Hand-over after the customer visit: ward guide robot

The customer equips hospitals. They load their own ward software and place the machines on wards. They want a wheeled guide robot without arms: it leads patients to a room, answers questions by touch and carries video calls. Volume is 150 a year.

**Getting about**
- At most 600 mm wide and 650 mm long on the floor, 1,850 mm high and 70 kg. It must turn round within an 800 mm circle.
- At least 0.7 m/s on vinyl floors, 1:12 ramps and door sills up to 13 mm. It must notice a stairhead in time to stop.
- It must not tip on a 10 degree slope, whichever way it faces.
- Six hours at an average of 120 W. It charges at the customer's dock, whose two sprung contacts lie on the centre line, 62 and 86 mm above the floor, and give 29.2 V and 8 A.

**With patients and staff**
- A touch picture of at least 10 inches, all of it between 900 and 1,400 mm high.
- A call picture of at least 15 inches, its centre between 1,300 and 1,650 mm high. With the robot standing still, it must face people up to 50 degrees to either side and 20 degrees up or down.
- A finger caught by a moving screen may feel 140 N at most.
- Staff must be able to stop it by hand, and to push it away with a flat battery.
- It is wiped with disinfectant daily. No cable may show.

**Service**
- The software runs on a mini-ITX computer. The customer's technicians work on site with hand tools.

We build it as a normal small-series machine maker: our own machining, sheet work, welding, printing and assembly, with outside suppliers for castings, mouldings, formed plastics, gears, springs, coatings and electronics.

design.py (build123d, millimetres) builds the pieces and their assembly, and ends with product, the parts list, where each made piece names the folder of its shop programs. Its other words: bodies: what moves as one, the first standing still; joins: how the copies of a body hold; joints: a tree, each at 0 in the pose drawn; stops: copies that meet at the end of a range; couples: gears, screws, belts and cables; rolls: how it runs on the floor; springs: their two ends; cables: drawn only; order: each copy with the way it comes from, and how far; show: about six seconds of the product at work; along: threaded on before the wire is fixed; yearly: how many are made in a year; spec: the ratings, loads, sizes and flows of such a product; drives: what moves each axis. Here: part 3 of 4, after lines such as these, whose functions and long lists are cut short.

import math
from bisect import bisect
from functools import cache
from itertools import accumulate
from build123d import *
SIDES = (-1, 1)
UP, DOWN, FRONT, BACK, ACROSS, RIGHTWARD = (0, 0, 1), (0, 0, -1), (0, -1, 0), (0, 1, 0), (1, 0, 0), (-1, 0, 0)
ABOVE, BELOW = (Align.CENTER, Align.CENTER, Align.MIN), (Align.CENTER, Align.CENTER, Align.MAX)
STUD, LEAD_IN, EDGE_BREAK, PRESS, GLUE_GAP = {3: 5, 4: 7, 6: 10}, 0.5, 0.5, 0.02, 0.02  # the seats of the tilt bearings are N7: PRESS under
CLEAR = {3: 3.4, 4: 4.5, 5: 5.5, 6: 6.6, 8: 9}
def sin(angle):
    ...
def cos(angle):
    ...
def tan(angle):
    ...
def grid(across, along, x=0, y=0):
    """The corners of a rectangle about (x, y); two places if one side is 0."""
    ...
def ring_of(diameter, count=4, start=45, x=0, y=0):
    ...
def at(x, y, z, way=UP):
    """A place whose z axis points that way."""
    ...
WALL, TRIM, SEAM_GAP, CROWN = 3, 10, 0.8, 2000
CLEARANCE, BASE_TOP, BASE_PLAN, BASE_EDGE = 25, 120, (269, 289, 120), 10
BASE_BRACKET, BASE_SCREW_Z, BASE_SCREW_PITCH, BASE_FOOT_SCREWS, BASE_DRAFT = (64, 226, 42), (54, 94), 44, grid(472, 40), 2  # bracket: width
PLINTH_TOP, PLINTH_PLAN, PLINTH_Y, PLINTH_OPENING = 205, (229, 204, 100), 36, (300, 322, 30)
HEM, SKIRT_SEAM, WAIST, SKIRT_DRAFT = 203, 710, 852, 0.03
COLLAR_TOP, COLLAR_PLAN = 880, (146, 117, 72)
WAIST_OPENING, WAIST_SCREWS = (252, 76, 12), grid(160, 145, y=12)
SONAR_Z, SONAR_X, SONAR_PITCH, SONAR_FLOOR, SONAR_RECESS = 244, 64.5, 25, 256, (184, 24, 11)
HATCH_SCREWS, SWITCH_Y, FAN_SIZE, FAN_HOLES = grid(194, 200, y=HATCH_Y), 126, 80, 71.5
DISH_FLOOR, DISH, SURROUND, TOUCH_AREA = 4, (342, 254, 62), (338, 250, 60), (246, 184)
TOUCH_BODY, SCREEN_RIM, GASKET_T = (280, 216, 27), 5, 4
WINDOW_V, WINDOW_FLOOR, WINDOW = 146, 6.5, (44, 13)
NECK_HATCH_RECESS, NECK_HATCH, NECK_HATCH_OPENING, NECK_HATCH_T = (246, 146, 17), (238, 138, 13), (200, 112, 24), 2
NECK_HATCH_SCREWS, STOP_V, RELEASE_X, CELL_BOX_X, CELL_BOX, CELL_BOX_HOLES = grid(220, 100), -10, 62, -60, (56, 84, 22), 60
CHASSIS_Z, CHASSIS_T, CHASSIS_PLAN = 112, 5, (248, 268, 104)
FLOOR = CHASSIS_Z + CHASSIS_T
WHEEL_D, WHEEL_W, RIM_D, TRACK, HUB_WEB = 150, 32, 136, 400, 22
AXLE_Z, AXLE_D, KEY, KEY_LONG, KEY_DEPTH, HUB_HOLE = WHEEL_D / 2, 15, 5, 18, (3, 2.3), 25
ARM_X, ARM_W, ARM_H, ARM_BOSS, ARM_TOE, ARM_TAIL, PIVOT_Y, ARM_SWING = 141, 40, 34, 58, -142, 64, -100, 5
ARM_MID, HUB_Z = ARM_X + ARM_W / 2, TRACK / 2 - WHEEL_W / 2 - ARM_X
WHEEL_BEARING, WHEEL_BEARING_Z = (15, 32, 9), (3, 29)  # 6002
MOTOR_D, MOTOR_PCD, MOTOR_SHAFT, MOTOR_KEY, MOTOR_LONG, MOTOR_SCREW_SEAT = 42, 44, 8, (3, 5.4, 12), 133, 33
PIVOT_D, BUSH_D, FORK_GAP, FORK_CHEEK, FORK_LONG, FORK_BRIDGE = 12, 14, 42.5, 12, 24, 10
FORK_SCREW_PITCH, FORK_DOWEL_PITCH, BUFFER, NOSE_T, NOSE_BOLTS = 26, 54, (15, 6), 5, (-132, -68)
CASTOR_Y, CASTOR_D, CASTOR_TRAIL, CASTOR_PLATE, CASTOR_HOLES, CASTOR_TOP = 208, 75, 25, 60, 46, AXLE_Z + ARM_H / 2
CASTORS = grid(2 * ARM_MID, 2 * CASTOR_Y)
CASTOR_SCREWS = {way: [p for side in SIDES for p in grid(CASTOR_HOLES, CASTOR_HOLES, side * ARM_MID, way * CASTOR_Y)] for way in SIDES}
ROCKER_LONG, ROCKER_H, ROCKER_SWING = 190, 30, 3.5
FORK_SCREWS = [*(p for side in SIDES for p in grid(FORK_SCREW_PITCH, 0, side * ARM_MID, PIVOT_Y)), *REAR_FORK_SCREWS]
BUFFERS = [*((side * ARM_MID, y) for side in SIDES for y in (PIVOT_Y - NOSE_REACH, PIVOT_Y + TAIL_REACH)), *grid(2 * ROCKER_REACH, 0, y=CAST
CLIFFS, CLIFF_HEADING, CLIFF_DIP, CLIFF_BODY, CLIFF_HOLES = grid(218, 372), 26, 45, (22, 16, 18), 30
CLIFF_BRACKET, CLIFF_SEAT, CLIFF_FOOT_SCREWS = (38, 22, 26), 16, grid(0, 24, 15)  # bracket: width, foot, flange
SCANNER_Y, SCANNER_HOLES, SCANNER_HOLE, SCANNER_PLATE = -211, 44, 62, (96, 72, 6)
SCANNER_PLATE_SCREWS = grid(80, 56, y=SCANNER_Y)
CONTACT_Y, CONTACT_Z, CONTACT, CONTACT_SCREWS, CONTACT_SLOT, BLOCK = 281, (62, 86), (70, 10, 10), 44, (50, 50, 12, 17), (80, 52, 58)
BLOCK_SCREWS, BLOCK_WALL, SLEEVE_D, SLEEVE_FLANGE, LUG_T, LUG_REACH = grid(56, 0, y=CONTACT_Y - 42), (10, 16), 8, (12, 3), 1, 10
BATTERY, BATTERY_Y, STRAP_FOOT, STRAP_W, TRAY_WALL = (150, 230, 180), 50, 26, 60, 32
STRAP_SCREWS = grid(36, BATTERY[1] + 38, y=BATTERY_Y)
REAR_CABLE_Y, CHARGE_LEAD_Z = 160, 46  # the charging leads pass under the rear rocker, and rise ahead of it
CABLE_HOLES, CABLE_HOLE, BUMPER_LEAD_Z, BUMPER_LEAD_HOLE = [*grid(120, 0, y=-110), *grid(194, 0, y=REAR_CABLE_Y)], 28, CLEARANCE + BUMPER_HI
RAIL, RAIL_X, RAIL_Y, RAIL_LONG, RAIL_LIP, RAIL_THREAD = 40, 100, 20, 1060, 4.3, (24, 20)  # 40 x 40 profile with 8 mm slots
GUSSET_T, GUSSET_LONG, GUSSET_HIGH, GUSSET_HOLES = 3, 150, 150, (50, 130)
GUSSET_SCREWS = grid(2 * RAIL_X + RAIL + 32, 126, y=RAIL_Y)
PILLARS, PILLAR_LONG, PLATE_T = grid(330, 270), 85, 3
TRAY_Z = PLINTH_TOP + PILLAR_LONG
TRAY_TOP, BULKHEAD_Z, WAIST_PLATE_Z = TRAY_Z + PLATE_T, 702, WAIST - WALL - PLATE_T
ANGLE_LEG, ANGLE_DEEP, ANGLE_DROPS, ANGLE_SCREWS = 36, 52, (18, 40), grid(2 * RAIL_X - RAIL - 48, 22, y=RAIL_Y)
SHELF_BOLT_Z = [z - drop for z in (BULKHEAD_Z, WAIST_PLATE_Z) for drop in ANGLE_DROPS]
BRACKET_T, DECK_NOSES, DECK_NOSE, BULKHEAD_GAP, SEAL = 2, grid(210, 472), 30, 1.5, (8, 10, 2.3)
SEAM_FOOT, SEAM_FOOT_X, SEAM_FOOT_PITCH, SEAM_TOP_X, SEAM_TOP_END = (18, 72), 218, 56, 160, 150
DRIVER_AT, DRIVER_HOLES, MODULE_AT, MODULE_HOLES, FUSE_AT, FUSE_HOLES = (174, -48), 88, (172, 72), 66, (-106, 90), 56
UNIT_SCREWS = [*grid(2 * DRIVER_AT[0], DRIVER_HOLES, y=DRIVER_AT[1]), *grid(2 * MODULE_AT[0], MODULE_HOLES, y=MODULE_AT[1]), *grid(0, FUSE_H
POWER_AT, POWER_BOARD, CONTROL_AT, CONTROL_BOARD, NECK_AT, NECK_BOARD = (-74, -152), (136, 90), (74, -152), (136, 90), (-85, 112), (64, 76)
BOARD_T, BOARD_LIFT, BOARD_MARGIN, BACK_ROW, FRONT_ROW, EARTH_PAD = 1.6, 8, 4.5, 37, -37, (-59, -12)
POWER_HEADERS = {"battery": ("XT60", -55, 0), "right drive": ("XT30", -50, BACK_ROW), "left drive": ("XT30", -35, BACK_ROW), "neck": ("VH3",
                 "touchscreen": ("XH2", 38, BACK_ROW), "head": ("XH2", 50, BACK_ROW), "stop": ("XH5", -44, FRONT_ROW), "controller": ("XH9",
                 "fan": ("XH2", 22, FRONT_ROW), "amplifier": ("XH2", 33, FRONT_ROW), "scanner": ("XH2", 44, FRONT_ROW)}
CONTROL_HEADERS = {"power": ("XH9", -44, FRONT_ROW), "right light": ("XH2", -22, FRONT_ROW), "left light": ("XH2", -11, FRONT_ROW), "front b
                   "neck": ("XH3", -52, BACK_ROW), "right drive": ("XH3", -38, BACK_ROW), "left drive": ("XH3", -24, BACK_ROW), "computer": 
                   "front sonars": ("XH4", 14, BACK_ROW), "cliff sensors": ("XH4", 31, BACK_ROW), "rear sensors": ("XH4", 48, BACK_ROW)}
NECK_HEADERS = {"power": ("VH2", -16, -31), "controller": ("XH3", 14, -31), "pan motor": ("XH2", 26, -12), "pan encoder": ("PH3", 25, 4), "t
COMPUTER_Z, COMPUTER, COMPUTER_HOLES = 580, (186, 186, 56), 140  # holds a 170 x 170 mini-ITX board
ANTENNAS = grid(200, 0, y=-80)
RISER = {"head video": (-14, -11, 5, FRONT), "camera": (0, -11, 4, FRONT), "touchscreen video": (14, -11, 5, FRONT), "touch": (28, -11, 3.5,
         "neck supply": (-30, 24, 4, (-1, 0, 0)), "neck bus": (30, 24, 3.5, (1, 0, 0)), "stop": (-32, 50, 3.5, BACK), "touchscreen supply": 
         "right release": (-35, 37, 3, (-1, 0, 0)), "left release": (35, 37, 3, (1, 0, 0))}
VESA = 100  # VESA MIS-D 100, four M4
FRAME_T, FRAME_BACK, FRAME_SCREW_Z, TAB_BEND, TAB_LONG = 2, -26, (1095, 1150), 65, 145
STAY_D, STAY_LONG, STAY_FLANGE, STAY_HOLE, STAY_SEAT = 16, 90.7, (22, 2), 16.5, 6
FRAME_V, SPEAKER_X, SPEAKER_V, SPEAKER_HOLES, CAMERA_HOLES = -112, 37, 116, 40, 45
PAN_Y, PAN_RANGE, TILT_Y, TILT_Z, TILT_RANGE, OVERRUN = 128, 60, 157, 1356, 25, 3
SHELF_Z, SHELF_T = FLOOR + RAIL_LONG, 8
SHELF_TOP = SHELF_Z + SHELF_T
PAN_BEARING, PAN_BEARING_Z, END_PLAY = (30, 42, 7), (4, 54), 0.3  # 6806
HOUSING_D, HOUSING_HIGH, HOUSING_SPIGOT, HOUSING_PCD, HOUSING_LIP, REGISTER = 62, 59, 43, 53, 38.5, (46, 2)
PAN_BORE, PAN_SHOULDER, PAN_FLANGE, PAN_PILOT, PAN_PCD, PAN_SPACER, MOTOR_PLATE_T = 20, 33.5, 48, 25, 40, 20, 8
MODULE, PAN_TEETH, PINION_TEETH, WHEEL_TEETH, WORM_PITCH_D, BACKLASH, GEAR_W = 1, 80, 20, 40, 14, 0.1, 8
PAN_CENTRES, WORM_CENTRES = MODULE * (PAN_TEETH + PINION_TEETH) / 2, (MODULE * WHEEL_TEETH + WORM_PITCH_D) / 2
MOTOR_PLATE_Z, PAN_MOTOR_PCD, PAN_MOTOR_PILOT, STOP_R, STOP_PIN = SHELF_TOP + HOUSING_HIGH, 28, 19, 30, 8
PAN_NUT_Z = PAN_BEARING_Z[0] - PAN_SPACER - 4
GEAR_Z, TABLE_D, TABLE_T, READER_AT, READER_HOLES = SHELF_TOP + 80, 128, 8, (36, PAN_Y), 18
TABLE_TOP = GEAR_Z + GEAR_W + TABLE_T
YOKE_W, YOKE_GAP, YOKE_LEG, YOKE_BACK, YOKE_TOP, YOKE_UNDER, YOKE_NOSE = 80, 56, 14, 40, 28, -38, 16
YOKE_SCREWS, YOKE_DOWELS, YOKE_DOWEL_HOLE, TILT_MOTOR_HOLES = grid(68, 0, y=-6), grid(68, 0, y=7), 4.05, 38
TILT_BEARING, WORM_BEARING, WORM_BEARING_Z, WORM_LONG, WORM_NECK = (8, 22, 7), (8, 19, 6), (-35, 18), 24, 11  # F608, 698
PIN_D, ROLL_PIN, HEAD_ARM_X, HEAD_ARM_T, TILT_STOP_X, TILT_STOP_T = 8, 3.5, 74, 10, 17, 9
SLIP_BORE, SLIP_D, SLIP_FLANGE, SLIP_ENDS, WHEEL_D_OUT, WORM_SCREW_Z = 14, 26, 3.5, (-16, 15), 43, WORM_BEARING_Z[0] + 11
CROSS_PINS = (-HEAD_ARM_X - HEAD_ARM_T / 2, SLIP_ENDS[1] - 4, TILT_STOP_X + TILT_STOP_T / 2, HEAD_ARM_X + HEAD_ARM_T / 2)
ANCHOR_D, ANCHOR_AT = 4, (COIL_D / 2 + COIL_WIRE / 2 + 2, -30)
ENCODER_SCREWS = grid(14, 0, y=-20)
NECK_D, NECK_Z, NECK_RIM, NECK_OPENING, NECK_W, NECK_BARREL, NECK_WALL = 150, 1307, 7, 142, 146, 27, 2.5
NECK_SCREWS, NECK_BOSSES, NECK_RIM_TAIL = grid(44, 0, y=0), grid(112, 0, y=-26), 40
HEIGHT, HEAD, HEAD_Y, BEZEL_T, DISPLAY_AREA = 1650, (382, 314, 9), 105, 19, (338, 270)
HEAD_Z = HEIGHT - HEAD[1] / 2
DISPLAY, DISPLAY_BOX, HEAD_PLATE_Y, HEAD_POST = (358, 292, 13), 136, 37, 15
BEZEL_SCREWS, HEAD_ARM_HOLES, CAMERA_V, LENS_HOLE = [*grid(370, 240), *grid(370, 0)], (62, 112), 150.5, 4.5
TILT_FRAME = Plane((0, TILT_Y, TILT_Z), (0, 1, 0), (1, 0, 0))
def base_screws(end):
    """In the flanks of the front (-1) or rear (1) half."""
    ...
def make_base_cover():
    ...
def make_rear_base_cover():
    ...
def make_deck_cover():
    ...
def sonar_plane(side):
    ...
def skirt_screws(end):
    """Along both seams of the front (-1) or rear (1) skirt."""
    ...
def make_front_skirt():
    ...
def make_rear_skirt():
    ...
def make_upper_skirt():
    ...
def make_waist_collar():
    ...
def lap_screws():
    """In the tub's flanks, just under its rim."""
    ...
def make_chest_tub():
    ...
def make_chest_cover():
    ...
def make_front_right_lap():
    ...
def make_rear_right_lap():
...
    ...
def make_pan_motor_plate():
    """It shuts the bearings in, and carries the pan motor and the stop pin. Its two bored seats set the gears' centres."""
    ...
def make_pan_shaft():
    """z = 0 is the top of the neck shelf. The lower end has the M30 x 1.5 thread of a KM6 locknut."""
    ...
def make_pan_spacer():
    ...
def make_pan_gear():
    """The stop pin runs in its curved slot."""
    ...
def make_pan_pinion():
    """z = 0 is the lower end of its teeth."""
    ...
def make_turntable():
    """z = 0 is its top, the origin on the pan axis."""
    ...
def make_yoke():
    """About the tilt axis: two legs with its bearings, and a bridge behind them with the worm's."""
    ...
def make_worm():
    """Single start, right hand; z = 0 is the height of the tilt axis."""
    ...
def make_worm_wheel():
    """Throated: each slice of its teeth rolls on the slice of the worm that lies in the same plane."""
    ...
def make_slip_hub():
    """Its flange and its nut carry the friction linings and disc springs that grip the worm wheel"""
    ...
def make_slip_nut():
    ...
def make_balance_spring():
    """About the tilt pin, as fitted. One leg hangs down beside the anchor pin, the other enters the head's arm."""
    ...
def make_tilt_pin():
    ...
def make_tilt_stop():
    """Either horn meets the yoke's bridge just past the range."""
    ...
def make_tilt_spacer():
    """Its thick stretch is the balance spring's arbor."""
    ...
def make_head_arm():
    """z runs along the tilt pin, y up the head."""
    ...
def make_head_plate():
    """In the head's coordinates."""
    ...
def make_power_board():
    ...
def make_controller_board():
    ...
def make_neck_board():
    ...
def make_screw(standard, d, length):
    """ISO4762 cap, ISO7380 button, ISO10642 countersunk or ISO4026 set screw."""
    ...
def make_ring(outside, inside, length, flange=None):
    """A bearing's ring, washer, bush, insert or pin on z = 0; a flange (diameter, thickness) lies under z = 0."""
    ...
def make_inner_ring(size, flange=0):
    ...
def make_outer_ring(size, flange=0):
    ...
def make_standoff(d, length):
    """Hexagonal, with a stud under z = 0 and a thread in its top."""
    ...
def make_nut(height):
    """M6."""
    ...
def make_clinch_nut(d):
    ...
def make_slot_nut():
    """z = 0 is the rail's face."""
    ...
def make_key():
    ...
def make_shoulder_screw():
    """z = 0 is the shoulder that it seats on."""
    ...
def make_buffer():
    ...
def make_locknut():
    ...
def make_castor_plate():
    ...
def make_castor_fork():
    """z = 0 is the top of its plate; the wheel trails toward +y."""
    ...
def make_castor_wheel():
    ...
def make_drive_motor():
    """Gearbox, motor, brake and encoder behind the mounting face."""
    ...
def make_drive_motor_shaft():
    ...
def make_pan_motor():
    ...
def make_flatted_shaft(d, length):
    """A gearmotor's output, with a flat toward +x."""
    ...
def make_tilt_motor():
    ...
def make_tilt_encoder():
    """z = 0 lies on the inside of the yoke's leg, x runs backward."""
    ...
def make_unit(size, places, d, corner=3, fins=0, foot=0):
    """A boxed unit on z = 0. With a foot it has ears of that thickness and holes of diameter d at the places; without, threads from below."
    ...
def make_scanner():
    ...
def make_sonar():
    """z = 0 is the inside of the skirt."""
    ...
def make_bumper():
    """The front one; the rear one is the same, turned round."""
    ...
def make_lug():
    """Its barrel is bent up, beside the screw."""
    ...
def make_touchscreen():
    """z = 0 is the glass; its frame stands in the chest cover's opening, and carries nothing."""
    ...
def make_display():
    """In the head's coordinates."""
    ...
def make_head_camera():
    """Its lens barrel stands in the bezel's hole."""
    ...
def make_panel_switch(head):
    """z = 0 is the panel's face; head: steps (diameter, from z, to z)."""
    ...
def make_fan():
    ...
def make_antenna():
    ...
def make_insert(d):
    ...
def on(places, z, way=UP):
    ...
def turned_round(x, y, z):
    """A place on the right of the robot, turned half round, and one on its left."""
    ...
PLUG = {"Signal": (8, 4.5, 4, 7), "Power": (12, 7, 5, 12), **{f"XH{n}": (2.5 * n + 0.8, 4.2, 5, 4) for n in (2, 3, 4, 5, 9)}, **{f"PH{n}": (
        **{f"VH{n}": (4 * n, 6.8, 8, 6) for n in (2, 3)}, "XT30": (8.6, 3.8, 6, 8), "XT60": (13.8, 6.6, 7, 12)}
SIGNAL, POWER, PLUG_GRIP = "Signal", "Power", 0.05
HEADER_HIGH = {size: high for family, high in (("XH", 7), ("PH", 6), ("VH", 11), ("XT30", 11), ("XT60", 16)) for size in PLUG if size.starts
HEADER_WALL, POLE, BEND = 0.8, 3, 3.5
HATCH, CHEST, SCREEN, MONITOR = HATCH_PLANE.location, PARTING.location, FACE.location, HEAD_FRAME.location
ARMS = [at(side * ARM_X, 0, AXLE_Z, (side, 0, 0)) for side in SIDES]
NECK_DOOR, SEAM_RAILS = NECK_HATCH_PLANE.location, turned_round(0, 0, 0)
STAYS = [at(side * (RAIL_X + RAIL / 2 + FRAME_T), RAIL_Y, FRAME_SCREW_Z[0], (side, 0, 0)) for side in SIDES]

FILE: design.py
CLIFF_BRACKETS = [Plane((x, y, TRAY_Z), (math.copysign(sin(CLIFF_HEADING), x), math.copysign(cos(CLIFF_HEADING), y), 0), UP).location for x, y in CLIFFS]
SPEAKERS = [SCREEN * speaker_plane().location * Pos(side * SPEAKER_X, SPEAKER_V) for side in SIDES]
BOARDS = {"Power board": (POWER_HEADERS, (*POWER_AT, TRAY_TOP)), "Controller board": (CONTROL_HEADERS, (*CONTROL_AT, TRAY_TOP)), "Neck board": (NECK_HEADERS, (*NECK_AT, SHELF_TOP))}


def in_row(size, names, pitch, face):
    """Sockets side by side about the middle of a face."""
    return {name: (size, face * Pos((k - (len(names) - 1) / 2) * pitch, 0)) for k, name in enumerate(names)}


# Each unit: the places of its copies, and its sockets
SOCKETED = {
    "Battery": ([Pos(0, BATTERY_Y, FLOOR + BRACKET_T)], {"main": (POWER, Location((-55, 90, BATTERY[2]), 90)), "charge": (POWER, at(55, 90, BATTERY[2]))}),
    "Main fuse": ([Pos(*FUSE_AT, TRAY_TOP)], in_row(POWER, ("out", "in"), 24, Location((0, 0, 22), 90))),
    "Main switch": ([HATCH * Pos(0, SWITCH_Y)], {"poles": (POWER, at(0, 0, -42, DOWN))}),
    "Stop button": ([NECK_DOOR * Pos(0, STOP_V, NECK_HATCH_T)], {"contacts": (SIGNAL, at(0, 0, -42, DOWN))}),
    "Brake release button": ([NECK_DOOR * Pos(RELEASE_X, STOP_V, NECK_HATCH_T)], {name: (SIGNAL, at(0, y, -42, DOWN)) for name, y in (("in", 3.2), ("out", -3.2))}),
    "Release battery": ([NECK_DOOR * at(CELL_BOX_X, 0, 0, DOWN)], {"out": (SIGNAL, at(0, -20, CELL_BOX[2]))}),
    "Fan": ([HATCH * at(0, 0, 0, DOWN)], {"supply": (SIGNAL, at(24, FAN_SIZE / 2, 12, BACK))}),
    "Motor driver": (turned_round(*DRIVER_AT, TRAY_TOP), {**in_row(POWER, ("motor", "supply"), 54, at(-29, 0, 17, RIGHTWARD)), **in_row(SIGNAL, ("encoder", "bus"), 18, at(-29, 0, 17, RIGHTWARD)),
                                                        "release": (SIGNAL, at(-29, 0, 8, RIGHTWARD))}),
    "Converter": ([Pos(-MODULE_AT[0], MODULE_AT[1], TRAY_TOP)], in_row(POWER, ("out", "in"), 40, at(0, -27, 15, FRONT))),
    "Audio amplifier": ([Pos(*MODULE_AT, TRAY_TOP)], in_row(SIGNAL, ("left", "right", "data", "supply"), 12, at(-35, 0, 12, RIGHTWARD))),
    "Computer": ([at(0, RAIL_Y - RAIL / 2, COMPUTER_Z, FRONT)], {
        **in_row(SIGNAL, ("head", "camera", "touchscreen", "touch"), 14, at(7, COMPUTER[1] / 2, 11, BACK)), "right antenna": (SIGNAL, at(-COMPUTER[0] / 2, 50, 30, RIGHTWARD)), "left antenna": (SIGNAL, at(COMPUTER[0] / 2, 50, 30, ACROSS)),
        **in_row(SIGNAL, ("scanner", "controller", "amplifier"), 20, at(32, -COMPUTER[1] / 2, 30, FRONT)), "supply": (POWER, at(-60, -COMPUTER[1] / 2, 30, FRONT))}),
    "Laser scanner": ([Pos(0, SCANNER_Y, CHASSIS_Z)], in_row(SIGNAL, ("supply", "data"), 24, at(0, 28, 17, BACK))),
    "Sonar": ([sonar_plane(side).location * Pos(x, y, -WALL) for side in SIDES for x, y in grid(2 * SONAR_X, 0)], in_row(SIGNAL, ("out", "in"), 24, at(0, 0, -14, DOWN))),
    "Cliff sensor": ([bracket * cliff_seat() for bracket in CLIFF_BRACKETS], in_row(SIGNAL, ("in", "out"), 11, at(0, CLIFF_BODY[1] / 2, 10, BACK))),
    "Touchscreen": ([SCREEN], {**in_row(SIGNAL, ("supply", "video"), 28, at(0, 0, FRAME_BACK, DOWN)), "touch": (SIGNAL, at(RISER["touch"][0], 0, FRAME_BACK, DOWN))}),
    "Depth camera": ([SCREEN * Pos(0, WINDOW_V, FRAME_BACK)], {"data": (SIGNAL, at(0, 0, 0, DOWN))}),
    "Head display": ([MONITOR], in_row(SIGNAL, ("supply", "video"), 11, at(11.5, -DISPLAY_BOX / 2, 26.5, FRONT))),
}
PLUGGED = {}  # (copy, socket): (plug, place), filled as the cables are laid


def plug_section(size, grip=0):
    """A cut corner keys it; a socket is smaller by its grip."""
    with BuildSketch() as sketch:
        Rectangle(PLUG[size][0] - grip, PLUG[size][1] - grip)
        chamfer(sketch.vertices().sort_by(Axis((0, 0, 0), (1, 1, 0)))[-1], 1.5)
    return sketch.sketch


def make_plug(size):
    """z = 0 is the mouth of the socket."""
    depth, length = PLUG[size][2:]
    with BuildPart() as part:
        extrude(plug_section(size).moved(Location((0, 0, -depth))), depth + length)
    return part.part


def make_header(size):
    """z = 0 is its mouth."""
    with BuildPart() as part:
        Box(PLUG[size][0] + 2 * HEADER_WALL, PLUG[size][1] + 2 * HEADER_WALL, HEADER_HIGH[size], align=BELOW)
        extrude(plug_section(size, PLUG_GRIP), -PLUG[size][2], mode=Mode.SUBTRACT)
    return part.part


def with_sockets(name, shape):
    with BuildPart() as part:
        add(shape)
        for size, place in SOCKETED[name][1].values():
            extrude(plug_section(size, PLUG_GRIP).moved(place), -PLUG[size][2], mode=Mode.SUBTRACT)
    return part.part


def lead(place, length):
    """A lead that is fast to its unit: where it comes out, and its first corner."""
    return [place.position, (place * Pos(0, 0, length)).position]


def plug(copy, socket, length=0, pole=0, level=0):
    """The back of a plug in a unit's socket, and the cable's first corner: so far out, or at that height."""
    name, number = copy.split("-")
    size, place = SOCKETED[name][1][socket]
    place = SOCKETED[name][0][int(number) - 1] * place
    PLUGGED[copy, socket] = size, place
    back = place * Pos(pole * POLE, 0, PLUG[size][3])
    return lead(back, length or abs(level - back.position.Z))


def header(board, socket, level, pole=0):
    """The back of a plug in a board's header, and the cable's first corner, at that height."""
    headers, origin = BOARDS[f"{board} board"]
    size, x, y = headers[socket]
    place = Pos(*origin) * Pos(x, y, BOARD_LIFT + BOARD_T + HEADER_HIGH[size])
    PLUGGED[f"{board} board-1", socket] = size, place
    back = place * Pos(pole * POLE, 0, PLUG[size][3])
    return lead(back, level - back.position.Z)


def cable(d, colour, start, *way, body="base"):
    """From start, by the corners of the way, to its last entry; they are rounded to BEND diameters. A name on the way is the body that carries what follows."""
    corners = []
    for entry in (*start, *way[:-1], *way[-1][::-1]):
        if isinstance(entry, str):
            body = entry
        else:
            corners.append((body, Vector(entry)))
    ways = [(b[1] - a[1]).normalized() for a, b in zip(corners, corners[1:])]
    through = [(*corners[0], ways[0])]
    for (body, corner), before, after in zip(corners[1:], ways, ways[1:]):
        half = before.get_angle(after) / 2
        if half > 0.5:
            run = BEND * d * tan(half)
            crown = corner + (after - before).normalized() * BEND * d * (1 / cos(half) - 1)
            through += [(body, corner - before * run, before), *[(body, crown, (before + after).normalized())] * (half > 20), (body, corner + after * run, after)]
    through.append((*corners[-1], ways[-1]))
    return {"d": d, "finish": f"{colour} rubber", "through": [[body, [round(v, 1) for v in point], [round(v, 3) for v in way]] for body, point, way in through]}


def upright(lane, start, end):
    return (*lane, start), (*lane, end)


def riser(name, start, end):
    return upright(RISER[name][:2], start, end)


def drive_cables(n, side, name):
    """Phases and brake, and the encoder: down through the deck and the chassis, beside the arm's pivot."""
    motor, encoder = plug(f"Motor driver-{n}", "motor", 25), plug(f"Motor driver-{n}", "encoder", 30)
    return [cable(6, "orange", motor, (motor[1].X, motor[1].Y, 235), *upright((side * 66, -106), 160, AXLE_Z), f"{name} arm", [(side * 66, -MOTOR_D / 2, AXLE_Z)]),
            cable(4.5, "green", encoder, (encoder[1].X, encoder[1].Y, 270), (side * 92, -88, 240), *upright((side * 55, -104), 200, AXLE_Z), f"{name} arm", lead(at(side * 15, -19, AXLE_Z, FRONT), 45))]


def head_cable(d, start, way, bore_lane, hood_x, socket):
    """Up the hollow pan shaft, round the front of the slip hub and into the head."""
    lane = (bore_lane[0], PAN_Y + bore_lane[1])
    return cable(d, "black", start, *way, (*lane, 1080), "neck", (*lane, TABLE_TOP + 9), *upright((hood_x, TILT_Y - 10), TABLE_TOP + 22, TILT_Z - 20), (hood_x, TILT_Y - 17.5, TILT_Z - 6),
                 (hood_x, TILT_Y - 17.5, TILT_Z + 6), "head", plug("Head display-1", socket, 26))


DRIVE_UNITS = ((1, -1, "right"), (2, 1, "left"))
# The cables cross over the deck in layers. The high ones leave room to lift the battery out.
LOW, HIGH = ([TRAY_TOP + start + 7 * k for k in range(10)] for start in (40, 100))
BAY_Y, LAMP_Y, BELLY_Z, NECK_LEVEL, BESIDE_BATTERY = -88, -204, CHASSIS_Z - 10, SHELF_TOP + 42, BATTERY[0] / 2 + 4.5
CONTACT_SLEEVES = [at(CONTACT_SCREWS / 2, CONTACT_Y - BLOCK_WALL[0], z, FRONT) for z in CONTACT_Z]
CONTACT_TERMINALS = [sleeve * Pos(LUG_REACH, 0, SLEEVE_FLANGE[1] + LUG_REACH) for sleeve in CONTACT_SLEEVES]
BUMPER_LEADS = [lead(at(0, end * (BASE_PLAN[1] - 0.6), BUMPER_LEAD_Z, (0, -end, 0)), 16.4) for end in SIDES]

CABLES = [
    # Battery: charging contacts, main fuse, key switch
    cable(3.5, "black", lead(CONTACT_TERMINALS[0], 10), (38, 232, CHARGE_LEAD_Z), *upright((94, REAR_CABLE_Y - 6), CHARGE_LEAD_Z, 175), *upright((BESIDE_BATTERY, 174), 230, LOW[1]), plug("Battery-1", "charge", pole=-1, level=LOW[1])),
    cable(3.5, "red", lead(CONTACT_TERMINALS[1], 14), (52, 240, CHARGE_LEAD_Z), *upright((92, REAR_CABLE_Y + 4), CHARGE_LEAD_Z, 165), *upright((BESIDE_BATTERY, 184), 215, LOW[2]), (90, 156, LOW[2]), plug("Battery-1", "charge", pole=1, level=LOW[2])),
    cable(4, "red", plug("Battery-1", "main", 36, -1), plug("Main fuse-1", "in", 20)),
    cable(4, "red", plug("Main fuse-1", "out", 230), plug("Main switch-1", "poles", 45, -1)),
    cable(4, "red", plug("Main switch-1", "poles", 22, 1), *upright((-126, 100), 565, LOW[7]), header("Power", "battery", LOW[7], 1)),
    cable(4, "black", plug("Battery-1", "main", pole=1, level=LOW[7]), (-132, 143, LOW[7]), header("Power", "battery", LOW[7], -1)),
    cable(2.5, "green", lead(Pos(*POWER_AT, TRAY_TOP + BOARD_LIFT + BOARD_T) * Pos(*EARTH_PAD), 22), lead(at(*PILLARS[0], TRAY_TOP + 3.3), 28)),  # the frame's one bond to the battery's minus
    # Wheel drives
    cable(6, "black", header("Power", "right drive", LOW[3]), (-108, -75, LOW[3]), plug("Motor driver-1", "supply", 25)),
    cable(6, "black", header("Power", "left drive", HIGH[7]), (108, -21, HIGH[7]), plug("Motor driver-2", "supply", 25)),
    cable(3.5, "purple", header("Controller", "right drive", HIGH[3]), (20, -57, HIGH[3]), (-108, -57, HIGH[3]), plug("Motor driver-1", "bus", 30)),
    cable(3.5, "purple", header("Controller", "left drive", LOW[2]), (108, -39, LOW[2]), plug("Motor driver-2", "bus", 30)),
    *drive_cables(1, -1, "right"), *drive_cables(2, 1, "left"),
    # Stop button, bumpers and brake release
    cable(3.5, "yellow", header("Power", "stop", HIGH[5]), (-69, -150, HIGH[5]), (-69, 30, HIGH[5]), *riser("stop", HIGH[5], 990), (0, 162, 1060), plug("Stop button-1", "contacts", 14)),
    cable(3, "yellow", header("Controller", "front bumper", LOW[4]), (80, -125, LOW[4]), *upright((64, BAY_Y), LOW[4], 280), *upright((60, -116), 255, BELLY_Z + 5), (56, -272, BELLY_Z + 5), (0, -272, 75), BUMPER_LEADS[0]),
    cable(3, "yellow", header("Controller", "rear bumper", LOW[6]), (126, 140, LOW[6]), (BESIDE_BATTERY, 164, LOW[6]), (BESIDE_BATTERY, 164, 240), *upright((102, REAR_CABLE_Y), 190, BUMPER_LEAD_Z), (0, 240, BUMPER_LEAD_Z), BUMPER_LEADS[1]),
    cable(3, "blue", plug("Release battery-1", "out", 12), (30, 158, 1148), (-62, 148, 1138), plug("Brake release button-1", "in", 24)),
    *(cable(3, "blue", plug("Brake release button-1", "out", 14, -side), (side * 34, 150, 1040), *riser(f"{name} release", 960, HIGH[8]), (side * 62, -32, HIGH[8]), (side * 118, DRIVER_AT[1], HIGH[8]), plug(f"Motor driver-{n}", "release", 20))
      for n, side, name in DRIVE_UNITS),
    # Computer, controller, fan and lights
    cable(4, "black", header("Power", "converter", LOW[5]), (-152, -80, LOW[5]), (-152, 15, LOW[5]), plug("Converter-1", "in", 18)),
    cable(4, "black", plug("Converter-1", "out", 18), (-192, 15, HIGH[9]), plug("Computer-1", "supply", level=HIGH[9])),
    cable(5, "black", header("Power", "controller", LOW[4]), (-66, -206, LOW[4]), (10, -206, LOW[4]), header("Controller", "power", LOW[4])),
    cable(3.5, "grey", header("Controller", "computer", HIGH[4]), plug("Computer-1", "controller", level=HIGH[4])),
    cable(3, "black", header("Power", "fan", HIGH[9]), (-44, 130, HIGH[9]), (-24, 170, HIGH[4]), plug("Fan-1", "supply", 26)),
    cable(2.5, "white", header("Controller", "right light", LOW[0]), (44, -212, LOW[0]), lead(at(-26, LAMP_Y, PLINTH_TOP + WALL + 4), 121)),
    cable(2.5, "white", header("Controller", "left light", LOW[1]), lead(at(26, LAMP_Y, PLINTH_TOP + WALL + 4), 128)),
    *(cable(2, "black", plug("Computer-1", f"{name} antenna", 12), lead(at(*place, BULKHEAD_Z - PLATE_T, DOWN), 29)) for name, place in zip(("right", "left"), ANTENNAS)),
    # Scanner, and the three chains of range sensors
    cable(3, "black", header("Power", "scanner", LOW[2]), (-48, -130, LOW[2]), *upright((-48, BAY_Y), LOW[2], 240), *upright((-20, -104), 215, 150), plug("Laser scanner-1", "supply", 36)),
    cable(3.5, "grey", plug("Computer-1", "scanner", level=HIGH[2]), *upright((38, BAY_Y), HIGH[2], 240), *upright((20, -104), 215, 150), plug("Laser scanner-1", "data", 36)),
    cable(3, "grey", header("Controller", "front sonars", LOW[2]), (76.5, LAMP_Y, LOW[2]), plug("Sonar-2", "in", 28)),
    cable(3, "grey", header("Controller", "cliff sensors", LOW[1]), *upright((56, BAY_Y - 4), LOW[1], 232), plug("Cliff sensor-3", "in", 20)),
    cable(3, "grey", header("Controller", "rear sensors", LOW[2]), (131, 110, LOW[2]), *upright((BESIDE_BATTERY, 128), LOW[2], 225), (108, 140, 225), plug("Cliff sensor-4", "in", 20)),
    cable(3, "grey", plug("Cliff sensor-4", "out", 16), plug("Sonar-4", "in", 28)),
    cable(3, "grey", plug("Sonar-3", "out", 28), plug("Cliff sensor-2", "in", 16)),
    *(cable(3, "grey", plug(f"{piece}-{first}", "out", 16), plug(f"{piece}-{second}", "in", 16)) for piece, first, second in (("Sonar", 2, 1), ("Sonar", 4, 3), ("Cliff sensor", 3, 1))),
    # Chest
    cable(3, "black", header("Power", "amplifier", HIGH[6]), (68, -60, HIGH[6]), (68, 90, HIGH[6]), (110, 90, HIGH[6]), plug("Audio amplifier-1", "supply", 20)),
    cable(3.5, "grey", plug("Computer-1", "amplifier", level=HIGH[9]), (52, 78, HIGH[9]), (110, 78, HIGH[9]), plug("Audio amplifier-1", "data", 20)),
    cable(3, "white", plug("Audio amplifier-1", "left", 20), (110, 54, HIGH[3]), (56, 54, HIGH[3]), *riser("left speaker", HIGH[3], 940), lead(SPEAKERS[0] * at(0, 0, 0, DOWN), 30)),
    cable(3, "white", plug("Audio amplifier-1", "right", 20), (110, 66, HIGH[0]), (40, 66, HIGH[0]), *riser("right speaker", HIGH[0], 940), lead(SPEAKERS[1] * at(0, 0, 0, DOWN), 30)),
    cable(4, "black", header("Power", "touchscreen", HIGH[2]), *riser("touchscreen supply", HIGH[2], 1000), plug("Touchscreen-1", "supply", 113)),
    cable(5, "grey", plug("Computer-1", "touchscreen", 200), plug("Touchscreen-1", "video", 88)),
    cable(3.5, "grey", plug("Computer-1", "touch", 200), plug("Touchscreen-1", "touch", 88)),
    cable(4, "grey", plug("Computer-1", "camera", level=1040), (0, 24, 1090), plug("Depth camera-1", "data", 28)),
    # Neck and head
    cable(4, "black", header("Power", "neck", HIGH[4]), (-30, -30, HIGH[4]), *riser("neck supply", HIGH[4], NECK_LEVEL + 10), header("Neck", "power", NECK_LEVEL + 10)),
    cable(3.5, "purple", header("Controller", "neck", HIGH[1]), *riser("neck bus", HIGH[1], NECK_LEVEL), header("Neck", "controller", NECK_LEVEL)),
    cable(3, "orange", header("Neck", "pan motor", NECK_LEVEL), (-44, PAN_Y - PAN_CENTRES, NECK_LEVEL), lead(at(-15.5, PAN_Y - PAN_CENTRES, SHELF_TOP + 12, RIGHTWARD), 28.5)),
    cable(3, "green", header("Neck", "pan encoder", NECK_LEVEL), (-35, 172, NECK_LEVEL), *upright((72, 172), NECK_LEVEL, SHELF_Z - 8), lead(at(READER_AT[0] + 10.5, PAN_Y, SHELF_Z - 8, ACROSS), 25.5)),
    cable(3, "orange", header("Neck", "tilt motor", NECK_LEVEL), *upright((-99, 176), NECK_LEVEL, 1122), (-99, PAN_Y - 3.5, 1122), (3.5, PAN_Y - 3.5, 1122), "neck", (3.5, PAN_Y - 3.5, TABLE_TOP + 16),
          lead(at(7, TILT_Y + WORM_CENTRES - 10.3, TABLE_TOP + 16, FRONT), 12)),
    cable(3, "green", header("Neck", "tilt encoder", NECK_LEVEL), *upright((-73, 176), NECK_LEVEL, 1135), (-73, PAN_Y - 3.5, 1135), (-3.5, PAN_Y - 3.5, 1135), "neck", (-3.5, PAN_Y - 3.5, TABLE_TOP + 15),
          (-23.5, PAN_Y + 2, TABLE_TOP + 15), lead(at(-23.5, TILT_Y, TILT_Z - 26, DOWN), 34)),
    head_cable(4, header("Power", "head", HIGH[1]), riser("head supply", HIGH[1], 1010), (2.5, 6), -8, "supply"),
    head_cable(5, plug("Computer-1", "head", level=890), [(-22, -11, 950), (-22, 60, 1000)], (-4, 4.5), -15, "video"),
    cable(1, "black", lead(MONITOR * at(0, CAMERA_V, WALL + 5), 9.5), lead(MONITOR * at(0, DISPLAY_BOX / 2, BEZEL_T - 1.5, BACK), 20), body="head"),
]
PLUGS = {size: [(copy, place) for (copy, _), (kind, place) in PLUGGED.items() if kind == size] for size in PLUG}


if __name__ == "__main__":
    cap, button = cache(lambda d, length: make_screw("ISO4762", d, length)), cache(lambda d, length: make_screw("ISO7380", d, length))
    ring, standoff = cache(make_ring), cache(make_standoff)
    here = Location()
    rocker = Pos(0, CASTOR_Y, AXLE_Z)
    forks = [*(place * Rot(0, 0, 180) for place in turned_round(ARM_MID, PIVOT_Y, AXLE_Z)), rocker * Rot(0, 0, -90)]
    bushes = [*(arm * place for arm in ARMS for place in (at(PIVOT_Y, 0, 0), at(PIVOT_Y, 0, ARM_W, DOWN))), *(rocker * at(0, end * ARM_W / 2, 0, (0, -end, 0)) for end in SIDES)]
    hubs = [arm * Pos(0, 0, HUB_Z) for arm in ARMS]
    wheel_bearings = [arm * Pos(0, 0, z) for arm in ARMS for z in WHEEL_BEARING_Z]
    outer_slot = lambda heights, t: [at(side * (RAIL_X + RAIL / 2 + t), RAIL_Y, z, (side, 0, 0)) for z in heights for side in SIDES]
    front_slot = lambda t: [at(side * RAIL_X, RAIL_Y - RAIL / 2 - t, COMPUTER_Z + k * COMPUTER_HOLES / 2, FRONT) for k in SIDES for side in SIDES]
    slots = lambda t: [*outer_slot([FLOOR + z for z in GUSSET_HOLES], t * GUSSET_T), *front_slot(t * PLATE_T)]
    posts = [*on([*board_holes(POWER_BOARD, *POWER_AT), *board_holes(CONTROL_BOARD, *CONTROL_AT)], TRAY_TOP), *on(board_holes(NECK_BOARD, *NECK_AT), SHELF_TOP)]
    castors, noses = on(CASTORS, CASTOR_TOP), on(grid(2 * ARM_MID, 0), CASTOR_TOP)
    rear_noses = [Location((side * (ARM_MID - CASTOR_Y), CASTOR_Y, CASTOR_TOP), 90 * side) for side in SIDES]
    clinch_nuts = [*on([*UNIT_SCREWS, *grid(2 * SEAM_FOOT_X, SEAM_FOOT_PITCH)], TRAY_Z, DOWN), *on(ANGLE_SCREWS, BULKHEAD_Z - GUSSET_T, DOWN), *on(ANGLE_SCREWS, WAIST_PLATE_Z - GUSSET_T, DOWN),
                   *(rail * nut for rail in SEAM_RAILS for nut in (*seam_nuts(), at(SEAM_TOP_X, 0, BULKHEAD_Z - PLATE_T, DOWN)))]
    contact_screws = [*(sleeve * Pos(-CONTACT_SCREWS, 0) for sleeve in CONTACT_SLEEVES), *(sleeve * Pos(0, 0, SLEEVE_FLANGE[1] + LUG_T) for sleeve in CONTACT_SLEEVES)]
    switch_nuts = [SOCKETED[name][0][0] * at(0, 0, -panel, DOWN) for name, panel in (("Main switch", WALL), ("Stop button", NECK_HATCH_T), ("Brake release button", NECK_HATCH_T))]
    hatch_screws = lambda z, neck_z, way: [*(HATCH * place for place in on(HATCH_SCREWS, z, way)), *(NECK_DOOR * place for place in on(NECK_HATCH_SCREWS, neck_z, way))]
    pan, tilt, yoke = Pos(0, PAN_Y, SHELF_TOP), TILT_FRAME.location, Pos(0, TILT_Y, TILT_Z)
    pan_bearings = [pan * Pos(0, 0, z) for z in (PAN_BEARING_Z[0], PAN_BEARING_Z[1] - END_PLAY)]
    pan_motor = Pos(0, PAN_Y - PAN_CENTRES, MOTOR_PLATE_Z)
    pinion = Location((0, PAN_Y - PAN_CENTRES, GEAR_Z), 180 / PINION_TEETH)
    worm = Location((0, TILT_Y + WORM_CENTRES, TILT_Z), -90)
    worm_bearings = [worm * Pos(0, 0, z) for z in WORM_BEARING_Z]
    tilt_bearings = [yoke * at(side * YOKE_W / 2, 0, 0, (-side, 0, 0)) for side in SIDES]
    tilt_motor = yoke * Pos(0, WORM_CENTRES, YOKE_UNDER)
    encoder = tilt * Pos(0, 0, -YOKE_GAP / 2)
    each = lambda places, piece: [place * piece for place in places]
    mouths = lambda size: [place for _, place in PLUGS[size]]
    wired = lambda name, shape: each(SOCKETED[name][0], with_sockets(name, shape))

    assembly = Compound(children=[
        here * make_chassis_plate(),  # Chassis plate-1
        *each(on(CABLE_HOLES, FLOOR, DOWN), ring(CABLE_HOLE + 0.08, 23, CHASSIS_T + 1, (CABLE_HOLE + 4, 1.5))),  # Cable bushing
        *each(forks, make_pivot_fork()),  # Pivot fork
        *each([fork * Pos(side * FORK_DOWEL_PITCH / 2, 0, CHASSIS_Z - AXLE_Z - 8) for fork in forks for side in SIDES], ring(5, 0, 12)),  # Fork dowel
        *each(on(FORK_SCREWS, FLOOR), cap(6, 16)),  # Fork screw
        *each([fork * at(-FORK_GAP / 2, 0, 0, (1, 0, 0)) for fork in forks], make_shoulder_screw()),  # Pivot screw
        *each(on(BUFFERS, CHASSIS_Z, DOWN), make_buffer()),  # Buffer
        *each(ARMS, make_drive_arm()),  # Drive arm
        *each(noses + rear_noses, make_nose_plate()),  # Nose plate
        *each([nose * at(0, y, -ARM_H, DOWN) for nose in noses for y in NOSE_BOLTS], cap(6, 40)),  # Nose screw
        *each(bushes, ring(BUSH_D + 2 * PRESS, PIVOT_D, 11, (20, 1))),  # Pivot bush
        *each(wheel_bearings, make_outer_ring(WHEEL_BEARING)),  # Wheel bearing outer ring
        *each(wheel_bearings, make_inner_ring(WHEEL_BEARING)),  # Wheel bearing inner ring
        *each(ARMS, make_axle()),  # Axle
        *each(ARMS, make_drive_motor()),  # Drive motor
        *each(ARMS, make_drive_motor_shaft()),  # Drive motor shaft
        *each([arm * place for arm in ARMS for place in on(ring_of(MOTOR_PCD), MOTOR_SCREW_SEAT)], cap(4, 40)),  # Drive motor screw
        *each([arm * Pos(0, 0, WHEEL_BEARING_Z[1] + WHEEL_BEARING[2]) for arm in ARMS], make_wheel_spacer()),  # Wheel spacer
        *each([hub * Plane((AXLE_D / 2 - KEY_DEPTH[0], 0, HUB_WEB / 2 - 1), UP, (1, 0, 0)).location for hub in hubs], make_key()),  # Wheel key
        *each(hubs, make_wheel_hub()),  # Wheel hub
        *each(hubs, make_tyre()),  # Tyre
        *each([hub * Pos(0, 0, HUB_WEB) for hub in hubs], ring(18, 6.4, 1.6)),  # Wheel washer
        *each([hub * Pos(0, 0, HUB_WEB + 1.6) for hub in hubs], ring(10.8, 6.5, 1.8)),  # Wheel lock washer
        *each([hub * Pos(0, 0, HUB_WEB + 3.4) for hub in hubs], cap(6, 16)),  # Wheel screw
        rocker * make_rear_rocker(),  # Rear rocker-1
        *each([nose * at(0, y, -ROCKER_H, DOWN) for nose in rear_noses for y in NOSE_BOLTS], cap(6, 35)),  # Rocker screw
        *each(castors, make_castor_plate()),  # Castor plate
        *each(castors, make_castor_fork()),  # Castor fork
        *each([at(x, y + CASTOR_TRAIL, CASTOR_D / 2, (1, 0, 0)) for x, y in CASTORS], make_castor_wheel()),  # Castor wheel
        *each(on(CASTOR_SCREWS[-1], CASTOR_TOP - 3, DOWN), button(5, 8)),  # Castor screw
        *each(on(CASTOR_SCREWS[1], CASTOR_TOP - 3, DOWN), button(5, 8)),  # Rear castor screw, thread lock
        *each(CLIFF_BRACKETS, make_cliff_bracket()),  # Cliff bracket
        *each([bracket * place for bracket in CLIFF_BRACKETS for place in on(CLIFF_FOOT_SCREWS, -GUSSET_T, DOWN)], cap(3, 6)),  # Cliff bracket screw
        *wired("Cliff sensor", make_unit(CLIFF_BODY, grid(CLIFF_HOLES, 0), CLEAR[3], foot=3)),  # Cliff sensor
        *each([sensor * place for sensor in SOCKETED["Cliff sensor"][0] for place in on(grid(CLIFF_HOLES, 0), 3)], cap(3, 6)),  # Cliff sensor screw
        *wired("Laser scanner", make_scanner()),  # Laser scanner
        here * make_scanner_plate(),  # Scanner plate-1
        *each(on([*grid(SCANNER_HOLES, SCANNER_HOLES, y=SCANNER_Y), *SCANNER_PLATE_SCREWS], CHASSIS_Z - PLATE_T, DOWN), button(4, 8)),  # Scanner screw
        Pos(0, CONTACT_Y, CHASSIS_Z) * make_contact_block(),  # Contact block-1
        *each(on(BLOCK_SCREWS, FLOOR), cap(6, 20)),  # Contact block screw
        *each([at(0, CONTACT_Y, z, FRONT) for z in CONTACT_Z], make_charging_contact()),  # Charging contact
        *each(CONTACT_SLEEVES, make_contact_sleeve()),  # Contact sleeve
        *each([sleeve * Pos(0, 0, SLEEVE_FLANGE[1]) for sleeve in CONTACT_SLEEVES], make_lug()),  # Contact lug
        *each(contact_screws, ring(9, 4.3, 0.8)),  # Contact washer
        *each([place * Pos(0, 0, 0.8) for place in contact_screws[:2]], cap(4, 16)),  # Contact screw
        *each([place * Pos(0, 0, 0.8) for place in contact_screws[2:]], cap(4, 20)),  # Contact terminal screw
        Pos(0, BATTERY_Y, FLOOR) * make_battery_tray(),  # Battery tray-1
        *wired("Battery", make_unit(BATTERY, [], 0, 8)),  # Battery
        Pos(0, BATTERY_Y, FLOOR + BRACKET_T) * make_battery_strap(),  # Battery strap-1
        Pos(0, BATTERY_Y, FLOOR + BRACKET_T) * make_battery_stop(),  # Battery stop-1
        *each(on(STRAP_SCREWS, FLOOR + 2 * BRACKET_T), button(5, 10)),  # Strap screw
        *each(turned_round(0, 0, 0), make_base_bracket()),  # Base bracket
        *each(on(BASE_FOOT_SCREWS, CHASSIS_Z - GUSSET_T, DOWN), ring(9, 4.3, 0.8)),  # Base bracket washer
        *each(on(BASE_FOOT_SCREWS, CHASSIS_Z - GUSSET_T - 0.8, DOWN), button(4, 8)),  # Base bracket screw
        here * make_base_cover(),  # Base cover-1
        here * make_rear_base_cover(),  # Rear base cover-1
        *each([screw for end in SIDES for screw in base_screws(end)], button(4, 8)),  # Base cover screw
        *each(turned_round(0, 0, 0)[::-1], make_bumper()),  # Bumper
        here * make_deck_cover(),  # Deck cover-1
        *each([at(0, 0, PLINTH_TOP + WALL / 2) * Rot(0, turn, 0) for turn in (180, 0)], make_light_diffuser()),  # Light diffuser
        *each(on(grid(210, 0, y=-200), PLINTH_TOP + WALL), make_unit((170, 12, 4), [], 0, 2)),  # Light bar
        *each(on(grid(2 * RAIL_X, 0, y=RAIL_Y), FLOOR), make_column_rail()),  # Column rail
        *each([*on(grid(2 * RAIL_X, 0, y=RAIL_Y), CHASSIS_Z, DOWN), *on(grid(2 * RAIL_X, 0, y=RAIL_Y), SHELF_TOP)], button(8, 25)),  # Rail screw
        *each(turned_round(RAIL_X + RAIL / 2, RAIL_Y, FLOOR), make_gusset()),  # Gusset
        *each(on(GUSSET_SCREWS, FLOOR + GUSSET_T), button(5, 8)),  # Gusset screw
        *each(slots(0), make_slot_nut()),  # Slot nut
        *each(slots(1), button(6, 12)),  # Slot screw
        *each([*on(PILLARS, FLOOR), *on(PILLARS, PLINTH_TOP)], standoff(6, PILLAR_LONG)),  # Pillar
        here * make_electronics_deck(),  # Electronics deck-1
        *each(on(PILLARS, TRAY_TOP), button(6, 12)),  # Deck screw
        *wired("Motor driver", make_unit((58, 76, 30), grid(0, DRIVER_HOLES), CLEAR[4], fins=7, foot=3)),  # Motor driver
        *wired("Converter", make_unit((70, 54, 30), grid(0, MODULE_HOLES), CLEAR[4], fins=9, foot=3)),  # Converter
        *wired("Audio amplifier", make_unit((70, 54, 24), grid(0, MODULE_HOLES), CLEAR[4], foot=3)),  # Audio amplifier
        *wired("Main fuse", make_unit((22, 44, 22), grid(0, FUSE_HOLES), CLEAR[4], foot=3)),  # Main fuse
        *each(on(UNIT_SCREWS, TRAY_TOP + 3), button(4, 8)),  # Unit screw
        *each(posts, standoff(3, BOARD_LIFT)),  # Board standoff
        Pos(*POWER_AT, TRAY_TOP + BOARD_LIFT) * make_power_board(),  # Power board-1
        Pos(*CONTROL_AT, TRAY_TOP + BOARD_LIFT) * make_controller_board(),  # Controller board-1
        Pos(*NECK_AT, SHELF_TOP + BOARD_LIFT) * make_neck_board(),  # Neck board-1
        *each([post * Pos(0, 0, BOARD_LIFT + BOARD_T) for post in posts], cap(3, 6)),  # Board screw
        *wired("Computer", make_unit(COMPUTER, grid(2 * RAIL_X, COMPUTER_HOLES), CLEAR[6], fins=15, foot=PLATE_T)),  # Computer
        *each([place * Rot(0, 0, 180) for z in (BULKHEAD_Z, WAIST_PLATE_Z) for place in turned_round(RAIL_X - RAIL / 2, RAIL_Y, z)], make_shelf_angle()),  # Shelf angle
        *each([place * at(0, 0, -RAIL - GUSSET_T, DOWN) for place in outer_slot(SHELF_BOLT_Z, 0)], make_clinch_nut(6)),  # Shelf nut
        *each(outer_slot(SHELF_BOLT_Z, 0), ring(17, 6.4, 3)),  # Shelf washer
        *each(outer_slot(SHELF_BOLT_Z, 3), cap(6, 55)),  # Shelf bolt
        here * make_bulkhead(),  # Bulkhead-1
        here * make_waist_plate(),  # Waist plate-1
        *each([*on(ANGLE_SCREWS, BULKHEAD_Z + PLATE_T), *on(ANGLE_SCREWS, WAIST_PLATE_Z + PLATE_T)], button(4, 8)),  # Angle screw
        *each(on(ANTENNAS, BULKHEAD_Z + PLATE_T), make_antenna()),  # Antenna
        *each(on(ANTENNAS, BULKHEAD_Z, DOWN), make_nut(3)),  # Antenna nut
        *each(on(PILLARS, CHASSIS_Z, DOWN), make_nut(5.2)),  # Pillar nut
        *each(clinch_nuts, make_clinch_nut(4)),  # Clinch nut
        *each(on(WAIST_SCREWS, WAIST_PLATE_Z, DOWN), make_clinch_nut(6)),  # Waist nut
        here * make_cable_comb(),  # Cable comb-1
        here * make_skirt_seal(),  # Skirt seal-1
        here * make_front_skirt(),  # Front skirt-1
        here * make_rear_skirt(),  # Rear skirt-1
        *each(SEAM_RAILS, make_seam_rail()),  # Seam rail
        *each([*on(grid(2 * SEAM_FOOT_X, SEAM_FOOT_PITCH), TRAY_TOP + PLATE_T), *on(grid(2 * SEAM_TOP_X, 0), BULKHEAD_Z + PLATE_T)], button(4, 10)),  # Seam rail screw
        *each([screw for end in SIDES for screw in skirt_screws(end)], button(4, 10)),  # Skirt screw
        *wired("Sonar", make_sonar()),  # Sonar
        HATCH * make_service_hatch(),  # Service hatch-1
        *each(hatch_screws(-WALL - 1.2, -WALL - 1.2, DOWN), ring(7, 4, 4, (16, 1.2))),  # Hatch nut
        *each(hatch_screws(WALL, NECK_HATCH_T, UP), button(4, 12)),  # Hatch screw
        NECK_DOOR * make_neck_hatch(),  # Neck hatch-1
        *wired("Fan", make_fan()),  # Fan
        *each([HATCH * place for place in on(grid(FAN_HOLES, FAN_HOLES), WALL)], button(4, 12)),  # Fan screw
        *wired("Main switch", make_panel_switch([(29, 0, 6), (16, 6, 12)])),  # Main switch
        *wired("Stop button", make_panel_switch([(29, 0, 10), (20, 10, 18), (40, 18, 30)])),  # Stop button
        *wired("Brake release button", make_panel_switch([(29, 0, 3), (18, 3, 6)])),  # Brake release button
        *each(switch_nuts, ring(29, 22, 6)),  # Switch nut
        *wired("Release battery", make_unit(CELL_BOX, grid(0, CELL_BOX_HOLES), 4)),  # Release battery
        *each([NECK_DOOR * place for place in on(grid(0, CELL_BOX_HOLES, CELL_BOX_X), NECK_HATCH_T)], button(4, 8)),  # Release battery screw
        here * make_upper_skirt(),  # Upper skirt-1
        *each(on(WAIST_SCREWS, WAIST), standoff(6, COLLAR_TOP - WALL - WAIST)),  # Waist standoff
        here * make_waist_collar(),  # Waist collar-1
        CHEST * make_chest_tub(),  # Chest tub-1
        *each(on(WAIST_SCREWS, COLLAR_TOP + WALL), ring(18, 6.4, 1.6)),  # Tub washer
        *each(on(WAIST_SCREWS, COLLAR_TOP + WALL + 1.6), cap(6, 16)),  # Tub screw
        SCREEN * make_chest_frame(),  # Chest frame-1
        *each(outer_slot(FRAME_SCREW_Z[1:], FRAME_T), button(6, 30)),  # Frame screw
        *each(STAYS, make_chest_stay()),  # Chest stay
        *each([stay * Pos(0, 0, STAY_LONG + STAY_FLANGE[1] - STAY_SEAT) for stay in STAYS], cap(6, 120)),  # Stay screw
        *wired("Touchscreen", make_touchscreen()),  # Touchscreen
        *each([SCREEN * place for place in on(grid(VESA, VESA), FRAME_BACK - FRAME_T, DOWN)], button(4, 8)),  # Touchscreen screw
        *wired("Depth camera", make_unit((90, 22, 25), grid(CAMERA_HOLES, 0), 3, 8)),  # Depth camera
        *each([SCREEN * place for place in on(grid(CAMERA_HOLES, 0, y=WINDOW_V), FRAME_BACK - FRAME_T, DOWN)], cap(3, 8)),  # Camera screw
        *each(SPEAKERS, make_unit((70, 44, 30), grid(SPEAKER_HOLES, 0), 4, 8)),  # Speaker
        *each([speaker * place for speaker in SPEAKERS for place in on(grid(SPEAKER_HOLES, 0), -FRAME_T, DOWN)], button(4, 8)),  # Speaker screw
        CHEST * make_chest_cover(),  # Chest cover-1
        CHEST * make_front_right_lap(),  # Front right lap-1
        CHEST * make_rear_right_lap(),  # Rear right lap-1
        CHEST * make_front_left_lap(),  # Front left lap-1
        CHEST * make_rear_left_lap(),  # Rear left lap-1
        *each([CHEST * screw * Pos(0, 0, -WALL - 0.1) for screw in lap_screws()], make_insert(4)),  # Lap insert
        *each([CHEST * screw for screw in lap_screws()], button(4, 10)),  # Chest cover screw
        SCREEN * Pos(0, 0, FRAME_BACK + TOUCH_BODY[2]) * make_screen_gasket(),  # Screen gasket-1

        SCREEN * Pos(0, 0, DISH_FLOOR) * make_screen_surround(),  # Screen surround-1
        SCREEN * Pos(0, WINDOW_V, WINDOW_FLOOR) * make_sensor_window(),  # Sensor window-1
        pan * make_neck_shelf(),  # Neck shelf-1
        pan * make_pan_housing(),  # Pan housing-1
        *each([pan * place for place in on(ring_of(HOUSING_PCD), -SHELF_T, DOWN)], cap(4, 16)),  # Housing screw
        *each(pan_bearings, make_outer_ring(PAN_BEARING)),  # Pan bearing outer ring
        *each(pan_bearings, make_inner_ring(PAN_BEARING)),  # Pan bearing inner ring
        pan_bearings[0] * Pos(0, 0, PAN_BEARING[2]) * make_bearing_spacer(),  # Bearing spacer-1
        pan_bearings[0] * Pos(0, 0, PAN_BEARING[2]) * make_inner_spacer(),  # Inner spacer-1
        Pos(0, PAN_Y, MOTOR_PLATE_Z) * make_pan_motor_plate(),  # Pan motor plate-1
        *each(on(ring_of(HOUSING_PCD, y=PAN_Y), MOTOR_PLATE_Z + MOTOR_PLATE_T), button(4, 16)),  # Motor plate screw
        Pos(0, PAN_Y + STOP_R, MOTOR_PLATE_Z) * ring(STOP_PIN, 0, 28),  # Pan stop pin-1
        pan_motor * make_pan_motor(),  # Pan motor-1
        pinion * Pos(0, 0, MOTOR_PLATE_Z - GEAR_Z) * make_flatted_shaft(6, 27),  # Pan motor shaft-1
        *each([pan_motor * place for place in on(ring_of(PAN_MOTOR_PCD), MOTOR_PLATE_T)], cap(3, 12)),  # Pan motor screw
        pinion * make_pan_pinion(),  # Pan pinion-1
        pinion * at(7.5, 0, -4, (1, 0, 0)) * make_screw("ISO4026", 4, 5),  # Pinion set screw-1
        pan * make_pan_shaft(),  # Pan shaft-1
        pan * Pos(0, 0, PAN_BEARING_Z[0] - PAN_SPACER) * make_pan_spacer(),  # Pan spacer-1
        pan * Pos(0, 0, PAN_NUT_Z) * ring(49, PAN_BEARING[0] + 0.04, 4),  # Pan encoder ring-1
        pan * Pos(0, 0, PAN_NUT_Z - 7) * make_locknut(),  # Pan locknut-1
        at(*READER_AT, SHELF_Z, DOWN) * make_unit((21, 11, 12), grid(0, READER_HOLES), CLEAR[3], 2, foot=3),  # Pan encoder-1
        *each(on(grid(0, READER_HOLES, *READER_AT), SHELF_Z - 3, DOWN), cap(3, 10)),  # Pan encoder screw
        Pos(0, PAN_Y, GEAR_Z) * make_pan_gear(),  # Pan gear-1
        Pos(0, PAN_Y, TABLE_TOP) * make_turntable(),  # Turntable-1
        *each(on(ring_of(PAN_PCD, y=PAN_Y), TABLE_TOP), cap(4, 25)),  # Turntable screw
        yoke * make_yoke(),  # Yoke-1
        *each(on([(x, y + TILT_Y) for x, y in YOKE_DOWELS], TABLE_TOP - 6), ring(4, 0, 12)),  # Yoke dowel
        *each(on([(x, y + TILT_Y) for x, y in YOKE_SCREWS], TABLE_TOP - TABLE_T + 5.5, DOWN), cap(5, 12)),  # Yoke screw
        worm * make_worm(),  # Worm-1
        *each(worm_bearings, make_outer_ring(WORM_BEARING)),  # Worm bearing outer ring
        *each(worm_bearings, make_inner_ring(WORM_BEARING)),  # Worm bearing inner ring
        tilt_motor * make_tilt_motor(),  # Tilt motor-1
        worm * Location((0, 0, YOKE_UNDER), 180) * make_flatted_shaft(4, 19),  # Tilt motor shaft-1
        worm * at(-4.5, 0, WORM_SCREW_Z, RIGHTWARD) * make_screw("ISO4026", 3, 3),  # Worm set screw-1
        *each([tilt_motor * place for place in on(grid(TILT_MOTOR_HOLES, 0), -4, DOWN)], button(4, 12)),  # Tilt motor screw
        *each(tilt_bearings, make_outer_ring(TILT_BEARING, 1.5)),  # Tilt bearing outer ring
        *each(tilt_bearings, make_inner_ring(TILT_BEARING, 1.5)),  # Tilt bearing inner ring
        tilt * make_tilt_pin(),  # Tilt pin-1
        tilt * make_worm_wheel(),  # Worm wheel-1
        tilt * make_slip_hub(),  # Slip hub-1
        tilt * make_slip_nut(),  # Slip hub nut-1
        tilt * Pos(0, 0, CROSS_PINS[2]) * make_tilt_stop(),  # Tilt stop-1
        encoder * make_tilt_encoder(),  # Tilt encoder-1
        encoder * Pos(0, 0, 0.5) * ring(13, PIN_D + 0.02, 8.5),  # Tilt encoder hub-1
        *each([yoke * at(-YOKE_W / 2, y, z, (-1, 0, 0)) for y, z in ENCODER_SCREWS], cap(3, 20)),  # Tilt encoder screw
        *each([yoke * at(side * (YOKE_W / 2 + 1.5), 0, 0, (side, 0, 0)) for side in SIDES], make_tilt_spacer()),  # Tilt spacer
        tilt * make_balance_spring(),  # Balance spring-1
        yoke * at(YOKE_W / 2 - 7, *ANCHOR_AT, ACROSS) * ring(ANCHOR_D, 0, 16),  # Anchor pin-1
        *each([tilt * Pos(0, 0, z) for z in CROSS_PINS[::3]], make_head_arm()),  # Head arm
        *each([tilt * at(-9, 0, z, (1, 0, 0)) for z in CROSS_PINS], ring(ROLL_PIN, 2, 18)),  # Roll pin
        yoke * make_neck_front(),  # Neck front-1
        yoke * make_neck_back(),  # Neck back-1
        *each([yoke * at(x, YOKE_BACK + NECK_WALL, z, BACK) for x, z in NECK_SCREWS], button(4, 8)),  # Neck back screw
        *each([*(yoke * at(x, 0, z, BACK) for x, z in NECK_BOSSES), *(MONITOR * place for place in on(BEZEL_SCREWS, BEZEL_T))], make_insert(3)),  # Insert
        *each([yoke * at(x, 3, z, BACK) for x, z in NECK_BOSSES], cap(3, 8)),  # Neck front screw
        MONITOR * Pos(0, 0, HEAD_PLATE_Y) * make_head_plate(),  # Head plate-1
        *each([MONITOR * at(x, TILT_Z - HEAD_Z + y, HEAD_PLATE_Y, DOWN) for x in CROSS_PINS[::3] for y in HEAD_ARM_HOLES], button(4, 12)),  # Head plate screw
        *wired("Head display", make_display()),  # Head display
        *each([MONITOR * place for place in on(grid(VESA, VESA), HEAD_PLATE_Y + PLATE_T)], standoff(4, HEAD_POST)),  # Head standoff
        MONITOR * make_head_bezel(),  # Head bezel-1
        MONITOR * Pos(0, CAMERA_V, WALL) * make_head_camera(),  # Head camera-1
        MONITOR * Pos(0, 0, BEZEL_T) * make_head_back(),  # Head back-1
        *each([MONITOR * place for place in on(grid(VESA, VESA), HEAD_PLATE_Y + PLATE_T + HEAD_POST + WALL)], button(4, 8)),  # Head back screw
        *each([MONITOR * place for place in on(BEZEL_SCREWS, BEZEL_T + WALL)], button(3, 8)),  # Bezel screw
        *each(mouths("Signal"), make_plug("Signal")),  # Signal plug
        *each(mouths("Power"), make_plug("Power")),  # Power plug
        *each(mouths("XH2"), make_plug("XH2")),  # XH2 plug
        *each(mouths("XH3"), make_plug("XH3")),  # XH3 plug
        *each(mouths("XH4"), make_plug("XH4")),  # XH4 plug
        *each(mouths("XH5"), make_plug("XH5")),  # XH5 plug
        *each(mouths("XH9"), make_plug("XH9")),  # XH9 plug
        *each(mouths("PH2"), make_plug("PH2")),  # PH2 plug
        *each(mouths("PH3"), make_plug("PH3")),  # PH3 plug
        *each(mouths("VH2"), make_plug("VH2")),  # VH2 plug
        *each(mouths("VH3"), make_plug("VH3")),  # VH3 plug
